**Background**

Builders of small machine slides carry a table on two parallel rails that face opposite ways, usually with two carriages on each rail. They buy rails by length and carriages separately. We need the ball-bearing linear guide carriage block that runs on one such rail.

**Goals**

- Carry 4 kN downwards for at least 5,000 km.
- Survive a 20 kN peak, either straight down or through the rail's lower groove as lift and side load together.
- Run at up to 1.5 m/s; push by hand, unloaded, with no more than 20 N.
- Come off the rail's end and go back on without losing balls.
- Keep dust and oily swarf out of the running parts.
- Take grease to both grooves from either end, by hand gun at 20 bar (cone-head nipple to DIN 71412, 15 mm coupler).

**Constraints**

- Rail, existing: 23 mm wide, 16.5 mm high, hardened. One side is undercut at 50° to the level. Two grooves, ground for 4.76 mm balls, run along that side: one on top, 3.2 mm from the side face, one in the middle of the undercut. Each side also has a shoulder sloping outwards at 30°, 5.7 mm up on the undercut side and 13.4 mm up on the other.
- Table: its underside is 30 mm above the rail's foot. Width at the table is 50 mm. The datum side, 15 mm outside the rail's undercut side, meets a shoulder up to 10 mm high. Four M6 bolts, 23 mm across by 40 mm along, first row 7 mm from the datum side, enter up to 9 mm.
- Grease fittings: M6 × 0.75.
- Length over the grease fittings: 110 mm at most. Mass: 500 g at most.
- Temperature: −10 to +70 °C.
- Volume: 20,000 a year. Works cost: 20 euros at most.
- We are a mid-sized maker of guideways and screws, with machining, grinding, heat treatment, press and moulding shops. Regular suppliers cover castings, forgings, extrusions, sintered parts, springs, rubber, wire parts and standard hardware.

# The design

**Two grooves on one side**

Both grooves lie on the same side of the rail, so the carriage needs no second leg. It becomes an L: a thick wing over the rail and one leg down the undercut side. The upper row takes the downward load. The lower row pushes back at 40° to the level, so 20 kN through it is 12.9 kN of lift with 15.3 kN of side load. That push also drives the block off its rail, and only the opposed block, through the table, holds it there. The side load goes into the table's shoulder, so I grind a datum band that reaches 12.5 mm below the top, and set the side back 0.5 mm under it.

The bolt rows are fixed 7 and 30 mm from the datum side. Their middle falls 0.3 mm from the upper row, so the downward load passes almost centrally.

**How many balls**

For 5,000 km at 4 kN I need a 50 km rating of 4 × (5,000/50)^(1/3) = 18.6 kN. With eleven balls of a row bearing, I estimate 20.6 kN dynamic and 23.6 kN static by ISO 14728, still to be tested. That takes a steel body 60 mm long, with the last 5 mm of each raceway opened by 0.04 mm in radius so that balls take up load gradually.

A body 10 mm shorter loses two balls: 23.6 × 9/11 = 19.3 kN static, below the peak. Spacers between the balls would run more quietly, but at a pitch of about 5.5 mm they also leave nine. So the balls run touching, and I accept their rubbing. A longer body is no gift either. Each millimetre adds about 6 g, and the 110 mm limit, less caps, seals and fittings, leaves 71 mm at most.

**Bringing the balls back**

Each row returns through a 5.2 mm bore in the body, 0.44 mm wider than a ball, 8.5 mm from the loaded row. About 3.5 mm of steel stays between them. The upper bore's place is tight. Straight above its row it would leave 0.1 mm under the top relief; straight out to the side it would cut the bolt holes. At 60° it keeps 1.26 mm above and 1.35 mm beside the bolt thread. The thin roof lies under a relief in the top, so the table doesn't press on it. The lower bore goes straight outwards into the leg.

The M6 holes are blind, so no dirt gets past the seals by them. The thread is 10 mm deep and the drill goes 11.5 mm, which leaves 1.2 mm over the rail's room.

The leg bends hardest above the lower row, where the pocket for the rail's nose leaves 10.9 mm. The lower row's force acts 9.9 mm from the middle of that section: 20,000 × 9.9 / (60 × 10.9²/6) = 167 MPa, plus 20 MPa of direct pull. A case-hardened steel core carries that, but the pocket's 1 mm corner radius raises it locally. That notch stress has yet to be worked out; if it's too high, the radius must grow. Lower down, the return bore splits the leg into walls of 3.5 and 3.9 mm; I leave that part to the static test.

**Steel where it rolls, plastic where it turns**

The body is 16MnCr5, forged as an L. Cutting the step out of bar would waste 25 × 7.7 × 60 mm, or 90 g, on each block, and 20,000 a year pays for dies. All holes are made before carburising. The three top lands and the datum band are ground next, then both raceways from those faces in one holding, because the height and side position of the table depend on them.

In the turns a ball weighs 0.44 g and moves at half the block's speed: 0.00044 × 0.75² / 0.00425 = 0.06 N outwards. Plastic is enough for that; the balls' blows on the caps' scoops belong to the 1.5 m/s test. The caps are injection moulded in PA6-GF30, 10 mm thick, pulled along the rail, with the turns open towards the body. A die-cast cap would carry the load too, but it needs its grease thread cut afterwards. Inside each turn sits a small acetal half spool. All four spools are alike.

An L has no end-for-end symmetry, so front and rear caps are mirror images and need two cavities. The end seals do too. That is the price of the section.

Two pegs line each cap up with the body. One is a narrow blade, so a spacing error can't jam them. Two M3 screws hold each cap.

**Keeping the balls in off the rail**

Two moulded bars of PA6-GF30 lie in pockets of the body: one beside the upper row, one round the rail's nose between the rows. Their lips leave 4.1 mm open for the upper row. The lower row still needs an edge below it. A third bar would fit the 2.8 mm gap between leg and rail, but it means another mould and another piece. The side seal there needs a metal back anyway, so I bend up that back's edge until it leaves 4.3 mm. The cost limit decides this.

The bars are 59.5 mm long, with tenons in both caps and 0.25 mm of room at each end. Over 50 °C a 65 mm bar grows about 0.1 mm; the rest is for damp.

**Dirt out, grease in**

Each end seal is nitrile rubber vulcanised onto a 0.8 mm stainless 430 plate, with a lip that presses 0.25 mm onto the rail. Two pegs on the cap place it, and the grease nipple or port plug clamps it through a steel ring. This needs no extra screws, but the far corner of the leg is some 31 mm from the clamp and relies on the plate's stiffness. If dust gets in there, the plate must be thicker. The plate is flat, so one blank serves both ends.

Two identical side seals, rubber on 0.4 mm stainless 304, close the long gaps underneath. They lie on the 30° slopes, and lugs under the caps hold them by their end tongues.

Grease runs from the port through a 1.2 mm square groove in the cap's inner face, closed by the body. It passes behind the upper half spool to a fork, then by two branches of equal length to the return bores. Both caps have the port, so nipple and plug can change places. The nipple is angled 67.5° and aimed 9° upwards, so that a 15 mm coupler clears end seal and rail.

Balls, M3 screws, nipple, plug and clamping rings are bought.

**Assembly**

1. Put grease, the turns' balls and two half spools into the rear cap, then screw it to the body.
2. Slide in the retainer bars and side seals, steadied by a short loading rail.
3. Feed in the other balls, 26 to a circuit; with four in the turns that makes 30. The gap left over is about 2 mm, less than one ball.
4. Fit the loaded front cap and screw it on. Its 4 mm pegs enter before the 2.5 mm tenons.
5. Lay on the end seals and rings, screw in plug and nipple, and grease.

**Check against the brief**

- 4 kN for 5,000 km: (20.6/4)³ × 50 = 6,800 km by estimate, without preload; to be tested. The fitter's preload may add 0.43 kN to the upper row at most, and a way to set it must be worked out.
- 20 kN peak: 23.6 kN estimated for either row; to be tested, with the leg and the table's bolts.
- 1.5 m/s and 20 N by hand: to be tested.
- Balls kept in: met by size. The widest opening is 4.4 mm, at the caps' mouths, against a 4.76 mm ball. Whether the thin strip holds its edge under a finger's push is to be tested.
- Dust and swarf: to be tested. Heavy chips will need bellows on the machine.
- Grease to both grooves from either end: the path is there; the ungasketed joint at 20 bar is to be tested. The coupler rises above the table's underside, so the table mustn't reach past the end seal. This stays open: the buyer must be asked, and a longer table would need another port position.
- Rail, table and grease threads: met, with 30 mm height, 50 mm width and M6 threads 10 mm deep.
- Length: met, about 99 mm over nipple and plug.
- Mass: met, about 420 g against 500 g.
- −10 to +70 °C: the materials suit it; cold drag is to be tested.
- Cost: not costed; to be done against the 20 euros before release. The forged L, the shared plate, spools and side seals, and the strip that doubles as a retainer serve it.

Two weaknesses remain for the user. End seals come off over the rail's end, and a pitted block is replaced whole.

design.py (build123d, millimetres) builds the pieces and their assembly, and ends with product, the parts list, where each made piece names the folder of its shop programs. Its other words: bodies: what moves as one, the first standing still; joins: how the copies of a body hold; joints: a tree, each at 0 in the pose drawn; order: each copy with the way it comes from, and how far; show: about six seconds of the product at work; stands: false if it is held, hung or bolted down; mounted: what a wall, door or bench holds; comes_out: pulls right out; prop: only held or worked on; part_of: the larger machine; carries: the load of its use; yearly: how many are made in a year; spec: the ratings, loads, sizes and flows of such a product.

FILE: design.py
"""Linear guide carriage block, two-row separate type, size 25, on a length of its rail.

Pieces are drawn in the cross-section: x across from the block's middle, y up from the rail's foot, z along the rail.
"""
from math import radians, sqrt, tan

from build123d import *

# Pockets, bars and tenons are given as (left, bottom, right, top).
LEAD_IN, PLAY = 0.2, 0.1

# Body; the fitter preloads it by pressing it against its rail before the table's bolts are tightened
WIDTH, HEIGHT, BODY_L = 50, 30, 60
LEG_Y, WING_Y = 5.5, 13.2  # undersides, right and left of the rail
BAND_Y, RELIEF, CHAMFER, ROOT_R = 17.5, 0.5, 1, 1  # the ground datum band runs from the top down to BAND_Y
TOP_RELIEFS = [(-17, -10), (0.5, 12.5)]
ROOF_Y, WING_X, LEG_X = 17.3, -12.8, 9  # room for the rail
MIDDLE_POCKET = (-5.3, 12, 1, 20.6)  # for the middle retainer, tilted like the rail's flank
SIDE_POCKET = (0.5, 15, 7, 19.9)  # its upright wall backs the side retainer against the balls' push
BOLT_EDGE, BOLT_ACROSS, BOLT_ALONG = 7, 23, 40  # table face: 4 x M6 to ISO 261
BOLT_D, BOLT_CORE, BOLT_SINK = 6, 5, 6.8
BOLT_TAP, BOLT_DRILL = 10, 11.5  # all blind and flat-bottomed, so that no dirt passes the seals by them
SCREWS, SCREW_D, SCREW_CORE, SCREW_TAP, SCREW_DRILL = [(-13, 24), (20, 16.5)], 3, 2.5, 6, 7.5  # under the end seals
SCREW_L, SCREW_HEAD, SCREW_HEAD_H = 10, 5.6, 2.4  # ISO 7045, set with thread locker at 0.3 N m
SPIGOTS, SPIGOT_D, SPIGOT_BLADE, SPIGOT_H, SPIGOT_HOLE = [(-20, 20), (19, 24.5)], 3, 1.2, 4, 4.5  # they pilot the cap before the tenons meet it

# Rail: the low two-row section of size 25, on the standard foot of 23 with M6 bolts at a pitch of 60
RAIL_W, RAIL_H, RAIL_X, RAIL_GAP = 23, 16.5, -1.5, 0.3
NOSE_X, NOSE_Y, FLANK = RAIL_X + RAIL_W / 2, 13.5, 50
WAIST_X, WAIST_Y, FOOT_SLOPE = 6.2, 5.7, 30
RAIL_L, RAIL_SHIFT = 160, 15
BACK_X, BACK_Y = -10, WAIST_Y + WING_Y - LEG_Y  # the shoulder on its back meets a side seal as the foot's slope does
RAIL_PITCH, RAIL_HOLE, RAIL_BORE, RAIL_BORE_H = 60, 7, 11, 9

# Ball circuits: with eleven balls of a row bearing, ISO 14728 gives 23.6 kN static, and 16.4 kN dynamic for 100 km or 20.6 kN for 50 km
STATIC_N, DYNAMIC_N = 22000, 20000
BALL_D, BALL_PITCH, STRAIGHT = 4.76, 4.83, 13  # 3/16 inch; 13 in each straight and 2 in each turn
GROOVE_R, GROOVE_DEPTH, UPPER_X = 0.52 * BALL_D, 0.6, 6.8
CROWN, CROWN_L = 0.04, 5  # each raceway falls away at both ends by a ball's squeeze at the rated load
PATH_D, TURN_R, UPPER_TURN, LOWER_TURN = 5.2, 4.25, 60, 0
GUIDE_R, GUIDE_L, GUIDE_GRIP, GUIDE_GROOVE = 2.5, 7, 0.08, 1.6  # the guide's seat, which grips it by its ends
SCOOP_BACK, SCOOP_LAND = 4, 0.3
SCOOP_W = 4.3  # the land's width: beside it the mouth has lips, which take over from the retainers and keep the balls in off the rail
MIDDLE_TENON, SIDE_TENON, TENON_L, TENON_TIP = (11.1, 14.6, 12.2, 16.2), (1.9, 17.7, 3.3, 19.3), 2.5, 0.3  # chamfered and closely seated, so that no bar twists
CRADLE_D, BAR_GAP, END_PLAY = 5.1, 0.25, 0.5  # the retainers' room round the balls, over the rail, and for their growth in heat and damp

# End caps
CAP_W, CAP_TOP, CAP_L, DRAFT = 48.6, 29.5, 10, 0.6
SCREW_HOLE, HEAD_HOLE, HEAD_DEPTH = 3.6, 6.2, 5
CORES = {(-22.3, 15.2, -17.8, 27.5): 7.5, (-9, 18.8, -6.5, 27.5): 7.5, (3, 25.5, 6, 27.7): 6, (2.4, 18.3, 4.9, 20.6): 4.5,
         (14.5, 21.2, 22.3, 27.5): 7, (20.3, 7.3, 22.5, 12): 4.5, (12.5, 14.8, 15.5, 18.8): 6}  # pocket and its depth
INNER_CORE, CORE_R, FLOOR = (-16, 16, -12, 19.5), 0.8, 2.5
PORT, PORT_D, PORT_PITCH = (RAIL_X, 23), 6, 0.75  # grease port M6 x 0.75
PORT_BORE, CHANNEL, CHANNEL_BENDS = 3, 1.2, [(15.2, 23.3), (15.2, 17.2), (17.9, 13.6)]
PORT_DEPTH = CAP_L - CHANNEL

# End seals: two dowels place each plate; nipple or plug clamps it through a steel ring, at 0.8 N m with thread sealant
PLATE_T, SEAL_T = 0.8, 3
DOWELS, DOWEL_H = [(-14, 17.5), (17, 9)], 1.3
PORT_HOLE, RING_D, SQUEEZE = 6.3, 8, 0.3  # the heads press the rubber in so far before they seat on the ring
RING_H = SEAL_T - PLATE_T - SQUEEZE  # other thicknesses, in steps of 0.1, aim the nipple other ways
PLATE_GAP, LIP_GAP, LIP_LAND, LIP_PRESS = 1.5, 0.6, 0.3, 0.25
NOSES, NOSE_H = (-14.9, 12.3), 1.25

# Side seals, with x from the rail's upright face and y from the body's underside
STRIP_T, KNEE_X, STRIP_X, KNEE_R, STRIP_R = 0.4, 2.95, 8, 0.8, 0.3  # a steel angle that lies against the body
FLANGE_ANGLE, FLANGE_H, FLANGE_LOW = 60, 4.35, 1.5  # its flange keeps the lower row in, and is cut down under the caps
LIP_X, LIP_T, HEEL_W, HEEL_PRESS = 0.7, 0.4, 1.3, 0.15  # the lip lies on the rail's slope; the heel seals against the body
LUG_L, LUG_R, TONGUE, TONGUE_R = 3, 0.5, (3.9, 5.9), 0.8  # lugs under the caps hold the strips up by their round-ended tongues

# Grease nipple with a cone head to DIN 71412, and the plug for the other port
NIPPLE_AF, NIPPLE_HEX, NIPPLE_DOME, NIPPLE_BORE = 9, 3, 7.4, 2
ELBOW_H, NIPPLE_ANGLE, NIPPLE_RISE = 4.5, 67.5, 9  # a coupler of 15 clears end seal and rail
NIPPLE_HEAD = [(3.2, 0), (3.2, 6.3), (2.7, 7.8), (3.35, 9.8), (2, 12.3)]  # radius and height, from the elbow to the tip
SHANK_L, SHANK_BORE, TIP_CHAMFER = 10, 3, 0.6
PLUG_D, PLUG_H, PLUG_R, PLUG_NECK, PLUG_AF, PLUG_SOCKET = 10, 2.3, 1, 5.5, 3, 2


def polar(length, angle):
    return Vector(length, 0).rotate(Axis.Z, angle)


TILT = Rot(Z=FLANK - 90)
STAND = BALL_D / 2 - GROOVE_DEPTH
FLANK_END = Vector(WAIST_X, NOSE_Y - (NOSE_X - WAIST_X) * tan(radians(FLANK)))
UPPER = Vector(UPPER_X, RAIL_H + STAND)  # this row takes the downward load
LOWER = (Vector(NOSE_X, NOSE_Y) + FLANK_END) / 2 + polar(STAND, FLANK - 90)  # this row takes lift and side load
ROWS = [(UPPER, 90, UPPER_TURN), (LOWER, FLANK - 90, LOWER_TURN)]  # centre, line of contact, way to the return bore
RAIL_GROOVES = [c + polar(GROOVE_R - BALL_D / 2, contact) for c, contact, _ in ROWS]
RACEWAYS = [c - polar(GROOVE_R - BALL_D / 2, contact) for c, contact, _ in ROWS]
RETURNS = [c + polar(2 * TURN_R, turn) for c, _, turn in ROWS]
TURNS = [Pos(c + polar(TURN_R, turn)) * Rot(Z=turn - 90) for c, _, turn in ROWS]
SIDE_SEALS = [Pos(BACK_X, WING_Y) * Rot(Y=180), Pos(WAIST_X, LEG_Y)]
FLANGE = Pos(KNEE_X, 0) * Rot(Z=90 - FLANGE_ANGLE)
BOLT_X = (WIDTH / 2 - BOLT_EDGE, WIDTH / 2 - BOLT_EDGE - BOLT_ACROSS)
BOLT_Z = (-BOLT_ALONG / 2, BOLT_ALONG / 2)
RAIL_HOLES = (-RAIL_PITCH, 0, RAIL_PITCH)
CAP_END = BODY_L / 2 + CAP_L
SEAL_END = CAP_END + SEAL_T
STRIP_END = CAP_END - END_PLAY / 2
UP = (Align.CENTER, Align.CENTER, Align.MIN)


def patch(left, bottom, right, top, radius=0, grow=0):
    with BuildSketch() as s:
        with Locations(((left + right) / 2, (bottom + top) / 2)):
            Rectangle(right - left + 2 * grow, top - bottom + 2 * grow)
        if radius:
            fillet(s.vertices(), radius + grow)
    return s.sketch


def rail_section(gap=0, groove_r=GROOVE_R):
    left, slope = NOSE_X - RAIL_W, tan(radians(FOOT_SLOPE))
    foot = WAIST_Y - (NOSE_X - WAIST_X) * slope
    with BuildSketch() as s:
        Polygon((left, 0), (NOSE_X, 0), (NOSE_X, foot), (WAIST_X, WAIST_Y), FLANK_END, (NOSE_X, NOSE_Y), (NOSE_X, RAIL_H - CHAMFER),
                (NOSE_X - CHAMFER, RAIL_H), (BACK_X + CHAMFER, RAIL_H), (BACK_X, RAIL_H - CHAMFER),
                (BACK_X, BACK_Y), (left, BACK_Y - (BACK_X - left) * slope), align=None)
        if gap:
            offset(amount=gap, kind=Kind.INTERSECTION)
        if groove_r:
            with Locations(*RAIL_GROOVES):
                Circle(groove_r - gap, mode=Mode.SUBTRACT)
    return s.sketch


def make_rail():
    with BuildPart() as p:
        extrude(rail_section(), RAIL_L / 2, both=True)
        with Locations(*[Pos(RAIL_X, RAIL_H, z) * Rot(X=-90) for z in RAIL_HOLES]):
            CounterBoreHole(RAIL_HOLE / 2, RAIL_BORE / 2, RAIL_BORE_H)
    return p.part


def make_body():
    side, band, far = WIDTH / 2, WIDTH / 2 - RELIEF, 2 * WIDTH
    with BuildPart() as p:
        with BuildSketch() as s:
            Polygon((-side, WING_Y), (0, WING_Y), (0, LEG_Y), (side, LEG_Y), (side, HEIGHT), (-side, HEIGHT), align=None)
            for cut in ((WING_X, 0, LEG_X, ROOF_Y), (band, 0, far, BAND_Y), (-far, 0, -band, BAND_Y), *[(a, HEIGHT - RELIEF, b, far) for a, b in TOP_RELIEFS]):
                add(patch(*cut, radius=ROOT_R), mode=Mode.SUBTRACT)
            chamfer([v for v in s.vertices() if v.Y < WING_Y + ROOT_R or (abs(v.X) > band and v.Y > HEIGHT - CHAMFER)], CHAMFER)
            add([TILT * patch(*MIDDLE_POCKET, radius=ROOT_R), patch(*SIDE_POCKET, radius=ROOT_R)], mode=Mode.SUBTRACT)
            with Locations(*RACEWAYS):
                Circle(GROOVE_R, mode=Mode.SUBTRACT)
        extrude(amount=BODY_L / 2)
        with Locations((0, 0, BODY_L / 2 - CROWN_L)), Locations(*RACEWAYS):
            Cone(GROOVE_R, GROOVE_R + CROWN, CROWN_L, align=UP, mode=Mode.SUBTRACT)
        with Locations((0, 0, BODY_L / 2)):
            for places, d, depth in ((RACEWAYS, 2 * GROOVE_R, 2 * LEAD_IN), (RETURNS, PATH_D, BODY_L), (SCREWS, SCREW_D, SCREW_TAP), (SPIGOTS, SPIGOT_D, SPIGOT_HOLE)):
                with Locations(*places):
                    CounterSinkHole(d / 2, d / 2 + LEAD_IN, depth, 90)
            with Locations(*SCREWS):
                Hole(SCREW_CORE / 2, SCREW_DRILL)
        with Locations(*[Pos(x, HEIGHT, BOLT_ALONG / 2) * Rot(X=-90) for x in BOLT_X]):
            CounterSinkHole(BOLT_D / 2, BOLT_SINK / 2, BOLT_TAP, 90)
            Hole(BOLT_CORE / 2, BOLT_DRILL)
        mirror(about=Plane.XY)
    return p.part


def end_section():
    """The outline that cap, seal plate and end seal share, before the rail's opening."""
    with BuildSketch() as s:
        Polygon((-CAP_W / 2, WING_Y), (0, WING_Y), (0, LEG_Y), (CAP_W / 2, LEG_Y), (CAP_W / 2, CAP_TOP), (-CAP_W / 2, CAP_TOP), align=None)
        chamfer([v for v in s.vertices() if abs(v.X) > CHAMFER], CHAMFER)
        fillet([v for v in s.vertices() if abs(v.X) > CHAMFER], PLATE_T)
    return s.sketch


def turn_room():
    """The outer wall of one turn, and the seat of its return guide."""
    with BuildPart() as p:
        with BuildSketch():
            add(patch(-PATH_D / 2, 0, PATH_D / 2, TURN_R))
            add(patch(-GUIDE_L / 2, 0, GUIDE_L / 2, GUIDE_R))
            with Locations((0, TURN_R)):
                Circle(PATH_D / 2)
        revolve(axis=Axis.X, revolution_arc=180)
    return p.part


def pegs(places, height):
    """A blade and a round peg, so that an error in their spacing can't jam them."""
    with BuildPart() as p:
        with BuildSketch():
            with Locations(places[0]):
                Circle((SPIGOT_D - PLAY) / 2)
                Rectangle(SPIGOT_BLADE, SPIGOT_D, mode=Mode.INTERSECT)
            with Locations(places[1]):
                Circle((SPIGOT_D - PLAY) / 2)
        extrude(amount=height)
        chamfer(p.edges().group_by(Axis.Z)[-1], 2 * LEAD_IN)
    return p.part


def cap_recesses():
    """All that is sunk into the cap's outer face: cored pockets, screw holes, grease port and the slots in the lugs."""
    outer = Plane.XY.offset(CAP_L)
    with BuildPart() as p:
        for pocket, depth in CORES.items():
            extrude(outer * patch(*pocket, radius=CORE_R), -depth, taper=DRAFT)
        for d, depth in ((HEAD_HOLE, HEAD_DEPTH), (SCREW_HOLE, CAP_L)):
            with BuildSketch(outer), Locations(*SCREWS):
                Circle(d / 2)
            extrude(amount=-depth, taper=DRAFT)
        with BuildSketch(outer), Locations(PORT):
            Circle(PORT_D / 2)
        extrude(amount=-PORT_DEPTH)
        for place in SIDE_SEALS:
            extrude(outer * place * patch(TONGUE[0] - PLAY / 2, -STRIP_T, TONGUE[1] + PLAY / 2, PLAY), LUG_L, dir=(0, 0, -1))
    return p.part


def grease_channel():
    """From the port under the upper guide to a fork, and by two branches of one length to the two circuits."""
    into, out_of = [(TURNS[0] * Pos(way * (GUIDE_L / 2 - PLAY), 0)).position for way in (-1, 1)]
    branches = Wire.make_polygon([RETURNS[0], *CHANNEL_BENDS, RETURNS[1]], close=False)
    with BuildSketch() as s:
        for run in (Edge.make_line(PORT, into), Edge.make_line(out_of, branches @ 0.5), *branches.edges()):
            SlotArc(run, CHANNEL)
        with Locations(PORT):
            Circle(PORT_BORE / 2)
    return s.sketch


def make_front_cap():
    shrink = CAP_L * tan(radians(DRAFT))
    flange_room = [FLANGE * patch(-KNEE_X, -KNEE_X, 0, FLANGE_LOW, grow=grow) for grow in (PLAY + shrink, PLAY)]
    with BuildPart() as p:
        extrude(Pos(Z=CAP_L) * end_section(), -CAP_L, taper=DRAFT)
        for place in SIDE_SEALS:
            loft([place * flange_room[0], Pos(Z=CAP_L) * place * flange_room[1]], mode=Mode.SUBTRACT)
            extrude(Pos(Z=CAP_L) * place * patch(KNEE_X, -NOSE_H, sum(TONGUE) - KNEE_X, NOSE_H, radius=LUG_R), LUG_L, dir=(0, 0, -1))
        loft([rail_section(RAIL_GAP + shrink), Pos(Z=CAP_L) * rail_section(RAIL_GAP)], mode=Mode.SUBTRACT)
        # the tongues that fill the rail's grooves stand back from the balls
        loft([rail_section(RAIL_GAP + shrink, 0), Pos(Z=SCOOP_BACK) * rail_section(RAIL_GAP + shrink * (1 - SCOOP_BACK / CAP_L), 0)], mode=Mode.SUBTRACT)
        for turn, (centre, contact, _) in zip(TURNS, ROWS):
            room = turn * turn_room()
            add(room, mode=Mode.SUBTRACT)
            land = Plane(centre - polar(STAND - RAIL_GAP - shrink - SCOOP_LAND, contact), x_dir=(0, 0, 1), z_dir=polar(1, contact))
            between_lips = land * patch(-CAP_L, -SCOOP_W / 2, CAP_L, SCOOP_W / 2)
            mouth = section(room, land, mode=Mode.PRIVATE) & between_lips  # the scoop ends in a land, square to the rail, where the balls strike it
            extrude(mouth, BALL_D / 2, dir=-land.z_dir, mode=Mode.SUBTRACT)
        extrude(grease_channel(), CHANNEL, mode=Mode.SUBTRACT)
        for tenon in (MIDDLE_TENON, SIDE_TENON):
            extrude(patch(*tenon, grow=PLAY / 2), TENON_L + END_PLAY / 2, mode=Mode.SUBTRACT)
        loft([patch(*INNER_CORE, radius=CORE_R), Pos(Z=CAP_L - FLOOR) * patch(*INNER_CORE, radius=CORE_R, grow=-shrink)], mode=Mode.SUBTRACT)
        add(cap_recesses(), mode=Mode.SUBTRACT)
        for place in SIDE_SEALS:  # a ramp lifts each tongue into its slot
            chamfer(p.edges().sort_by_distance((Pos(Z=CAP_L - LUG_L) * place * Pos(sum(TONGUE) / 2, -STRIP_T)).position)[0], TENON_TIP)
        add([pegs(SPIGOTS, SPIGOT_H).mirror(Plane.XY), Pos(Z=CAP_L) * pegs(DOWELS, DOWEL_H)])
    return p.part


def make_rear_cap():
    return make_front_cap().mirror(Plane.XY)


def make_return_guide():
    end = (GUIDE_L + GUIDE_GRIP) / 2
    with BuildPart() as p:
        with BuildSketch() as s:
            add(patch(-end, GUIDE_GROOVE / 2, end, GUIDE_R - PLAY / 2))  # hollow, for the grease
            chamfer(s.vertices().group_by(Axis.Y)[-1], LEAD_IN)
            with Locations((0, TURN_R)):
                Circle(PATH_D / 2, mode=Mode.SUBTRACT)
        revolve(axis=Axis.X, revolution_arc=180)
    return p.part


def retainer(bar, tenon):
    """A bar that clears rail and balls, and overhangs the balls so that they stay in off the rail."""
    with BuildPart() as p:
        with BuildSketch():
            add(bar)
            add(rail_section(BAR_GAP, 0), mode=Mode.SUBTRACT)
            with Locations(UPPER, LOWER):
                Circle(CRADLE_D / 2, mode=Mode.SUBTRACT)
        extrude(amount=(BODY_L - END_PLAY) / 2, both=True)
        extrude(patch(*tenon), BODY_L / 2 + TENON_L, both=True)
        ends = p.edges().group_by(Axis.Z)
        chamfer(ends[0] + ends[-1], TENON_TIP)
    return p.part


def make_middle_retainer():
    return retainer(TILT * patch(*MIDDLE_POCKET, radius=ROOT_R, grow=-PLAY / 2), MIDDLE_TENON)


def make_side_retainer():
    return retainer(patch(*SIDE_POCKET, radius=ROOT_R, grow=-PLAY / 2), SIDE_TENON)


def make_seal_plate():
    with BuildPart() as p:
        with BuildSketch() as s:
            add(end_section())
            add(rail_section(PLATE_GAP, 0), mode=Mode.SUBTRACT)
            fillet([v for v in s.vertices() if abs(v.X) < CAP_W / 3], PLATE_T)
            with Locations(*DOWELS):
                Circle(SPIGOT_D / 2, mode=Mode.SUBTRACT)
            with Locations(PORT):
                Circle(PORT_HOLE / 2, mode=Mode.SUBTRACT)
        extrude(amount=PLATE_T)
    return p.part


def make_front_seal():
    with BuildPart() as p:
        with BuildSketch():
            add(end_section())
            add(patch(NOSES[0], WING_Y - NOSE_H, 0, RAIL_H, radius=0.3))  # noses that close the side seals' ends
            add(patch(0, LEG_Y - NOSE_H, NOSES[1], RAIL_H, radius=1))
        extrude(amount=SEAL_T)
        add(make_seal_plate(), mode=Mode.SUBTRACT)
        loft([rail_section(LIP_GAP), Pos(Z=SEAL_T - LIP_LAND) * rail_section(-LIP_PRESS)], mode=Mode.SUBTRACT)
        extrude(rail_section(-LIP_PRESS), SEAL_T, mode=Mode.SUBTRACT)
        for places, d, depth in ((DOWELS, SPIGOT_D, DOWEL_H + LEAD_IN), ([PORT], RING_D - SQUEEZE, SEAL_T)):
            with Locations(*places):
                Cylinder(d / 2, depth, align=UP, mode=Mode.SUBTRACT)
    return p.part


def make_rear_seal():
    return make_front_seal().mirror(Plane.XY)


def make_side_strip():
    """The side seal's steel back: an angle, with a tongue at each end."""
    knee = Vector(KNEE_X, 0)
    inside = [Vector(STRIP_X, 0), knee, knee + polar(FLANGE_H, 180 - FLANGE_ANGLE)]
    outside = [(STRIP_X, -STRIP_T), (KNEE_X - STRIP_T * tan(radians(FLANGE_ANGLE / 2)), -STRIP_T), inside[-1] + polar(STRIP_T, 270 - FLANGE_ANGLE)]
    with BuildPart() as p:
        with BuildSketch() as s:
            Polygon(*inside, *outside[::-1], align=None)
            for corner, radius in ((inside[1], KNEE_R), (outside[1], KNEE_R + STRIP_T)):
                fillet(s.vertices().sort_by_distance(corner)[0], radius)
        extrude(amount=STRIP_END - LUG_L)
        with BuildSketch(FLANGE * Plane.ZY.location):
            add(patch((BODY_L - END_PLAY) / 2, FLANGE_LOW, CAP_END, 2 * FLANGE_H, radius=STRIP_R))
        extrude(amount=2 * STRIP_T, both=True, mode=Mode.SUBTRACT)
        with BuildSketch(Plane.XZ) as s:
            add(patch(TONGUE[0], 0, TONGUE[1], STRIP_END))
            fillet(s.vertices().group_by(Axis.Y)[-1], TONGUE_R)
        extrude(amount=STRIP_T)
        mirror(about=Plane.XY)
    return p.part


def make_side_seal():
    heel = STRIP_X + HEEL_W
    with BuildPart() as p:
        with BuildSketch():
            Polygon((KNEE_X, -NOSE_H), (heel - 2 * LIP_T, -NOSE_H), (heel, HEEL_PRESS - LIP_LAND), (heel, HEEL_PRESS),
                    (heel - LIP_LAND, HEEL_PRESS), (STRIP_X, -LIP_LAND), (KNEE_X, -LIP_LAND), align=None)
        extrude(amount=CAP_END - LUG_L, both=True)
        with BuildSketch():  # the lip runs on past the lugs, and presses lightly on both end seals
            Polygon((LIP_X, -LIP_T), (KNEE_X, -NOSE_H), (KNEE_X, 0), (LIP_X, 0), align=None)
        extrude(amount=CAP_END + PLAY, both=True)
        add(make_side_strip(), mode=Mode.SUBTRACT)
    return p.part


def make_seat_ring():
    with BuildPart() as p:
        Cylinder(RING_D / 2, RING_H, align=UP)
        Hole(PORT_HOLE / 2)
    return p.part


def make_port_plug():
    with BuildPart() as p:
        with BuildSketch(Plane.XZ) as s:
            Polygon((0, -SHANK_L), (PORT_D / 2 - TIP_CHAMFER, -SHANK_L), (PORT_D / 2, TIP_CHAMFER - SHANK_L), (PORT_D / 2, -2 * PORT_PITCH), (PLUG_NECK / 2, -2 * PORT_PITCH),
                    (PLUG_NECK / 2, 0), (PLUG_D / 2, 0), (PLUG_D / 2, PLUG_H), (0, PLUG_H), align=None)
            fillet(s.vertices().group_by(Axis.X)[-1].sort_by(Axis.Y)[-1], PLUG_R)
        revolve(axis=Axis.Z)
        with BuildSketch(Plane.XY.offset(PLUG_H)):
            RegularPolygon(PLUG_AF / 2, 6, major_radius=False)
        extrude(amount=-PLUG_SOCKET, mode=Mode.SUBTRACT)
    return p.part


def make_grease_nipple():
    elbow = Pos(Z=ELBOW_H) * Rot(Z=NIPPLE_RISE) * Rot(Y=NIPPLE_ANGLE)
    reach = NIPPLE_HEAD[-1][1]
    with BuildPart() as head:
        with BuildSketch(Plane.XZ) as s:
            Polygon((0, 0), *NIPPLE_HEAD, (0, reach), align=None)
            fillet(s.vertices().group_by(Axis.X)[-1], 1.5)
        revolve(axis=Axis.Z)
    with BuildPart() as p:
        with BuildSketch():
            RegularPolygon(NIPPLE_AF / 2, 6, major_radius=False, rotation=30)
        extrude(amount=NIPPLE_HEX)
        Cone(NIPPLE_DOME / 2 + NIPPLE_HEX, NIPPLE_DOME / 2, NIPPLE_HEX, align=UP, mode=Mode.INTERSECT)
        Cylinder(NIPPLE_DOME / 2, ELBOW_H, align=UP)
        with Locations((0, 0, ELBOW_H)):
            Sphere(NIPPLE_DOME / 2)
        add(elbow * head.part)
        with Locations((0, 0, -SHANK_L)):
            Cylinder(PORT_D / 2, SHANK_L, align=UP)
            Cylinder(SHANK_BORE / 2, SHANK_L + ELBOW_H + SHANK_BORE / 2, align=UP, mode=Mode.SUBTRACT)  # its check ball and spring are left undrawn
        with Locations(elbow):
            Cylinder(NIPPLE_BORE / 2, reach, align=UP, mode=Mode.SUBTRACT)
    return p.part


def make_cap_screw():
    with BuildPart() as p:
        Cylinder(SCREW_HEAD / 2, SCREW_HEAD_H, align=UP)
        fillet(p.edges().sort_by(Axis.Z)[-1], SCREW_HEAD_H / 2)
        with Locations((0, 0, -SCREW_L)):
            Cylinder(SCREW_D / 2, SCREW_L, align=UP)
    return p.part


def make_ball():
    with BuildPart() as p:
        Sphere(BALL_D / 2)
    return p.part


def ball_places():
    """Both circuits from rear to front: two balls in each turn, the rest in the raceway and the return bore."""
    apex = BODY_L / 2 + sqrt(TURN_R**2 - (BALL_PITCH / 2) ** 2)
    ranks = [(BALL_PITCH / 2, -apex), *[(TURN_R, (i - (STRAIGHT - 1) / 2) * BALL_PITCH) for i in range(STRAIGHT)], (BALL_PITCH / 2, apex)]
    return [turn * Pos(0, way * y, z) for y, z in ranks for way in (-1, 1) for turn in TURNS]


ALONG = Rot(X=90)  # lays the cross-section upright, with the nipple towards -y
FRONT, REAR = ALONG * Pos(Z=BODY_L / 2), ALONG * Pos(Z=-BODY_L / 2)
OVER = Rot(X=180)

if __name__ == "__main__":
    guide, ring, ball, screw = make_return_guide(), make_seat_ring(), make_ball(), make_cap_screw()
    plate, side_strip, side_seal = make_seal_plate(), make_side_strip(), make_side_seal()
    assembly = Compound(children=[
        ALONG * Pos(Z=RAIL_SHIFT) * make_rail(),  # Rail-1
        ALONG * make_body(),  # Body-1
        FRONT * make_front_cap(),  # Front cap-1
        REAR * make_rear_cap(),  # Rear cap-1
        *[FRONT * turn * guide for turn in TURNS],  # Return guide
        *[REAR * turn * OVER * guide for turn in TURNS],  # Return guide
        ALONG * make_middle_retainer(),  # Middle retainer-1
        ALONG * make_side_retainer(),  # Side retainer-1
        *[ALONG * place * ball for place in ball_places()],  # Ball
        *[FRONT * Pos(x, y, CAP_L - HEAD_DEPTH) * screw for x, y in SCREWS],  # Cap screw
        *[REAR * Pos(x, y, HEAD_DEPTH - CAP_L) * OVER * screw for x, y in SCREWS],  # Cap screw
        *[ALONG * place * side_strip for place in SIDE_SEALS],  # Side strip
        *[ALONG * place * side_seal for place in SIDE_SEALS],  # Side seal
        FRONT * Pos(Z=CAP_L) * plate,  # Seal plate-1
        REAR * Pos(Z=-CAP_L - PLATE_T) * plate,  # Seal plate-2
        FRONT * Pos(Z=CAP_L) * make_front_seal(),  # Front seal-1
        REAR * Pos(Z=-CAP_L) * make_rear_seal(),  # Rear seal-1
        *[ALONG * Pos(*PORT, z) * ring for z in (CAP_END + PLATE_T, SQUEEZE - SEAL_END)],  # Seat ring
        ALONG * Pos(*PORT, SEAL_END - SQUEEZE) * make_grease_nipple(),  # Grease nipple-1
        ALONG * Pos(*PORT, SQUEEZE - SEAL_END) * OVER * make_port_plug(),  # Port plug-1
    ])


def copies(name, first, last):
    return [f"{name}-{i}" for i in range(first, last + 1)]


def port_thread(way):
    return [{"male": False, "d": PORT_D, "pitch": PORT_PITCH, "from": [*PORT, way * CAP_L], "to": [*PORT, way * (CAP_L - PORT_DEPTH)]}]


def shank_thread(start):
    return [{"male": True, "d": PORT_D, "pitch": PORT_PITCH, "from": [0, 0, start], "to": [0, 0, -SHANK_L]}]


BALLS = 4 * (STRAIGHT + 2)
AHEAD, BEHIND, LIFT = [0, -1, 0], [0, 1, 0], polar(1, 90 + FLANK)
TO_FRONT, TO_REAR = SEAL_END - RAIL_L / 2 - RAIL_SHIFT, RAIL_L / 2 - RAIL_SHIFT - SEAL_END

product = {
    "name": "Linear guide carriage block",
    "yearly": 20000,
    "pieces": {
        "Body": {"folder": "body", "material": "case-hardening steel 16MnCr5", "finish": "steel"},
        "Front cap": {"folder": "front_cap", "material": "PA6-GF30", "finish": "black plastic", "threads": port_thread(1)},
        "Rear cap": {"folder": "rear_cap", "material": "PA6-GF30", "finish": "black plastic", "threads": port_thread(-1)},
        "Return guide": {"folder": "return_guide", "material": "acetal (POM)", "finish": "black plastic"},
        "Middle retainer": {"folder": "middle_retainer", "material": "PA6-GF30", "finish": "black plastic"},
        "Side retainer": {"folder": "side_retainer", "material": "PA6-GF30", "finish": "black plastic"},
        "Seal plate": {"folder": "seal_plate", "material": "stainless steel 430", "finish": "stainless steel"},
        "Front seal": {"folder": "front_seal", "material": "rubber NBR", "finish": "black rubber"},
        "Rear seal": {"folder": "rear_seal", "material": "rubber NBR", "finish": "black rubber"},
        "Side strip": {"folder": "side_strip", "material": "stainless steel 304", "finish": "stainless steel"},
        "Side seal": {"folder": "side_seal", "material": "rubber NBR", "finish": "black rubber"},
        "Rail": {"bought": "guide rail 23 x 16.5 x 160, two-row, hardened and ground", "material": "steel", "finish": "polished steel", "prop": True},  # sold apart from the block
        "Ball": {"bought": f"BALL {BALL_D}"},
        "Cap screw": {"bought": f"ISO7045 M{SCREW_D}x{SCREW_L}"},
        "Grease nipple": {"bought": "grease nipple M6x0.75, angled 67.5 degrees, long shank", "material": "steel", "finish": "zinc steel", "grams": 6, "threads": shank_thread(0)},
        "Port plug": {"bought": "screw plug M6x0.75, round head with hexagon socket", "material": "steel", "finish": "blackened steel", "grams": 3, "threads": shank_thread(-2 * PORT_PITCH)},
        "Seat ring": {"bought": f"spacer ring {PORT_HOLE} x {RING_D} x {RING_H:.1f}", "material": "steel", "finish": "blackened steel"},
    },
    "bodies": {
        "rail": ["Rail-1"],
        "block": ["Body-1", "Front cap-1", "Rear cap-1", "Middle retainer-1", "Side retainer-1", "Front seal-1", "Rear seal-1", "Grease nipple-1", "Port plug-1",
                  *copies("Return guide", 1, 4), *copies("Seat ring", 1, 2), *copies("Ball", 1, BALLS), *copies("Cap screw", 1, 4),
                  *copies("Side strip", 1, 2), *copies("Side seal", 1, 2), *copies("Seal plate", 1, 2)],
    },
    "joins": [
        ["Front seal-1", "Seal plate-1", "overmould"], ["Rear seal-1", "Seal plate-2", "overmould"],
        *[[f"Side seal-{i}", f"Side strip-{i}", "overmould"] for i in (1, 2)],
    ],
    "joints": [{"name": "travel", "type": "slide", "on": "rail", "moves": "block", "at": [UPPER.X, 0, UPPER.Y], "axis": BEHIND,
                "range": [TO_FRONT, TO_REAR], "comes_out": True}],
    # A short loading rail steadies retainers, strips and balls until the front cap is on, and grease holds the balls in the turns; both are left undrawn
    "order": [
        {"put": ["Rear cap-1"]},
        *[{"put": copies("Ball", i, i + 1), "from": AHEAD, "travel": 15} for i in (1, 3)],
        {"put": copies("Return guide", 3, 4), "from": AHEAD, "travel": 10},
        {"put": ["Body-1"], "from": AHEAD, "travel": 10},
        {"put": copies("Cap screw", 3, 4), "from": BEHIND, "travel": 20},
        {"put": ["Middle retainer-1", "Side retainer-1"], "from": AHEAD, "travel": 70},
        # in the four seals the rubber is vulcanised onto the steel in its mould, not put on by hand
        *[{"group": f"side seal {i}", "steps": [{"put": [f"Side strip-{i}"]}, {"put": [f"Side seal-{i}"], "from": [0, 0, -1], "travel": 5}]} for i in (1, 2)],
        *[{"put": [f"@side seal {i}"], "from": AHEAD, "travel": 85} for i in (1, 2)],
        *[{"put": copies("Ball", i, i + 3), "from": AHEAD, "travel": 75} for i in range(5, BALLS - 4, 4)],
        {"group": "front cap", "steps": [{"put": ["Front cap-1"]},
                                         *[{"put": copies("Ball", i, i + 1), "from": BEHIND, "travel": 15} for i in (BALLS - 3, BALLS - 1)],
                                         {"put": copies("Return guide", 1, 2), "from": BEHIND, "travel": 10}]},
        {"put": ["@front cap"], "from": AHEAD, "travel": 15},
        {"put": copies("Cap screw", 1, 2), "from": AHEAD, "travel": 20},
        {"group": "front seal", "steps": [{"put": ["Seal plate-1"]}, {"put": ["Front seal-1"], "from": AHEAD, "travel": 10}]},
        {"group": "rear seal", "steps": [{"put": ["Seal plate-2"]}, {"put": ["Rear seal-1"], "from": BEHIND, "travel": 10}]},
        {"put": ["@front seal"], "from": AHEAD, "travel": 10},
        {"put": ["@rear seal"], "from": BEHIND, "travel": 10},
        {"put": ["Seat ring-1"], "from": AHEAD, "travel": 5},
        {"put": ["Seat ring-2"], "from": BEHIND, "travel": 5},
        {"put": ["Port plug-1"], "from": BEHIND, "travel": 15},
        {"put": ["Grease nipple-1"], "from": AHEAD, "travel": 15},
        {"put": ["Rail-1"], "from": AHEAD, "travel": RAIL_L},
    ],
    "show": [{"move": {"travel": TO_FRONT}, "seconds": 1.5}, {"move": {"travel": TO_REAR}, "seconds": 2},
             {"move": {"travel": TO_FRONT}, "seconds": 1.5}, {"move": {"travel": 0}, "seconds": 1}],
    "stands": False,
    "mounted": ["Rail-1"],  # its bolts, and the flush covers that let the lips pass over their holes, come with the machine and are left out
    "part_of": "machine slide with two opposed rails",
    "carries": [{"on": ["Body-1"], "newtons": DYNAMIC_N}],
    "spec": {
        "size": [99, WIDTH, 26],  # the block with its nipple; 88 long without it, and 30 high on the rail
        "grams": 420,
        "mates": [["Body-1", "M6"], ["Front cap-1", "M6x0.75"], ["Rear cap-1", "M6x0.75"], ["Rail-1", "rail 25 foot"]],
        "loads": [{"on": "Body-1", "newtons": STATIC_N, "way": [0, 0, -1], "at": [UPPER_X, 0, HEIGHT]},  # the resultant of the table's pressure on the lands
                  {"on": "Body-1", "newtons": STATIC_N, "way": [LIFT.X, 0, LIFT.Y]}],  # side load and lift, on the lower row
        "work": [{"drive": "travel", "by": "hand", "out": "travel", "travel": TO_REAR - TO_FRONT, "newtons": 15}],  # the force is only the drag of seals and balls
        "flows": [{"of": "grease", "bar": 20, "in": [PORT[0], -SEAL_END, PORT[1]], "out": [x, -(BODY_L + CHANNEL) / 2, y], "bore": 1}
                  for x, y in (CHANNEL_BENDS[0], CHANNEL_BENDS[-1])],
    },
}
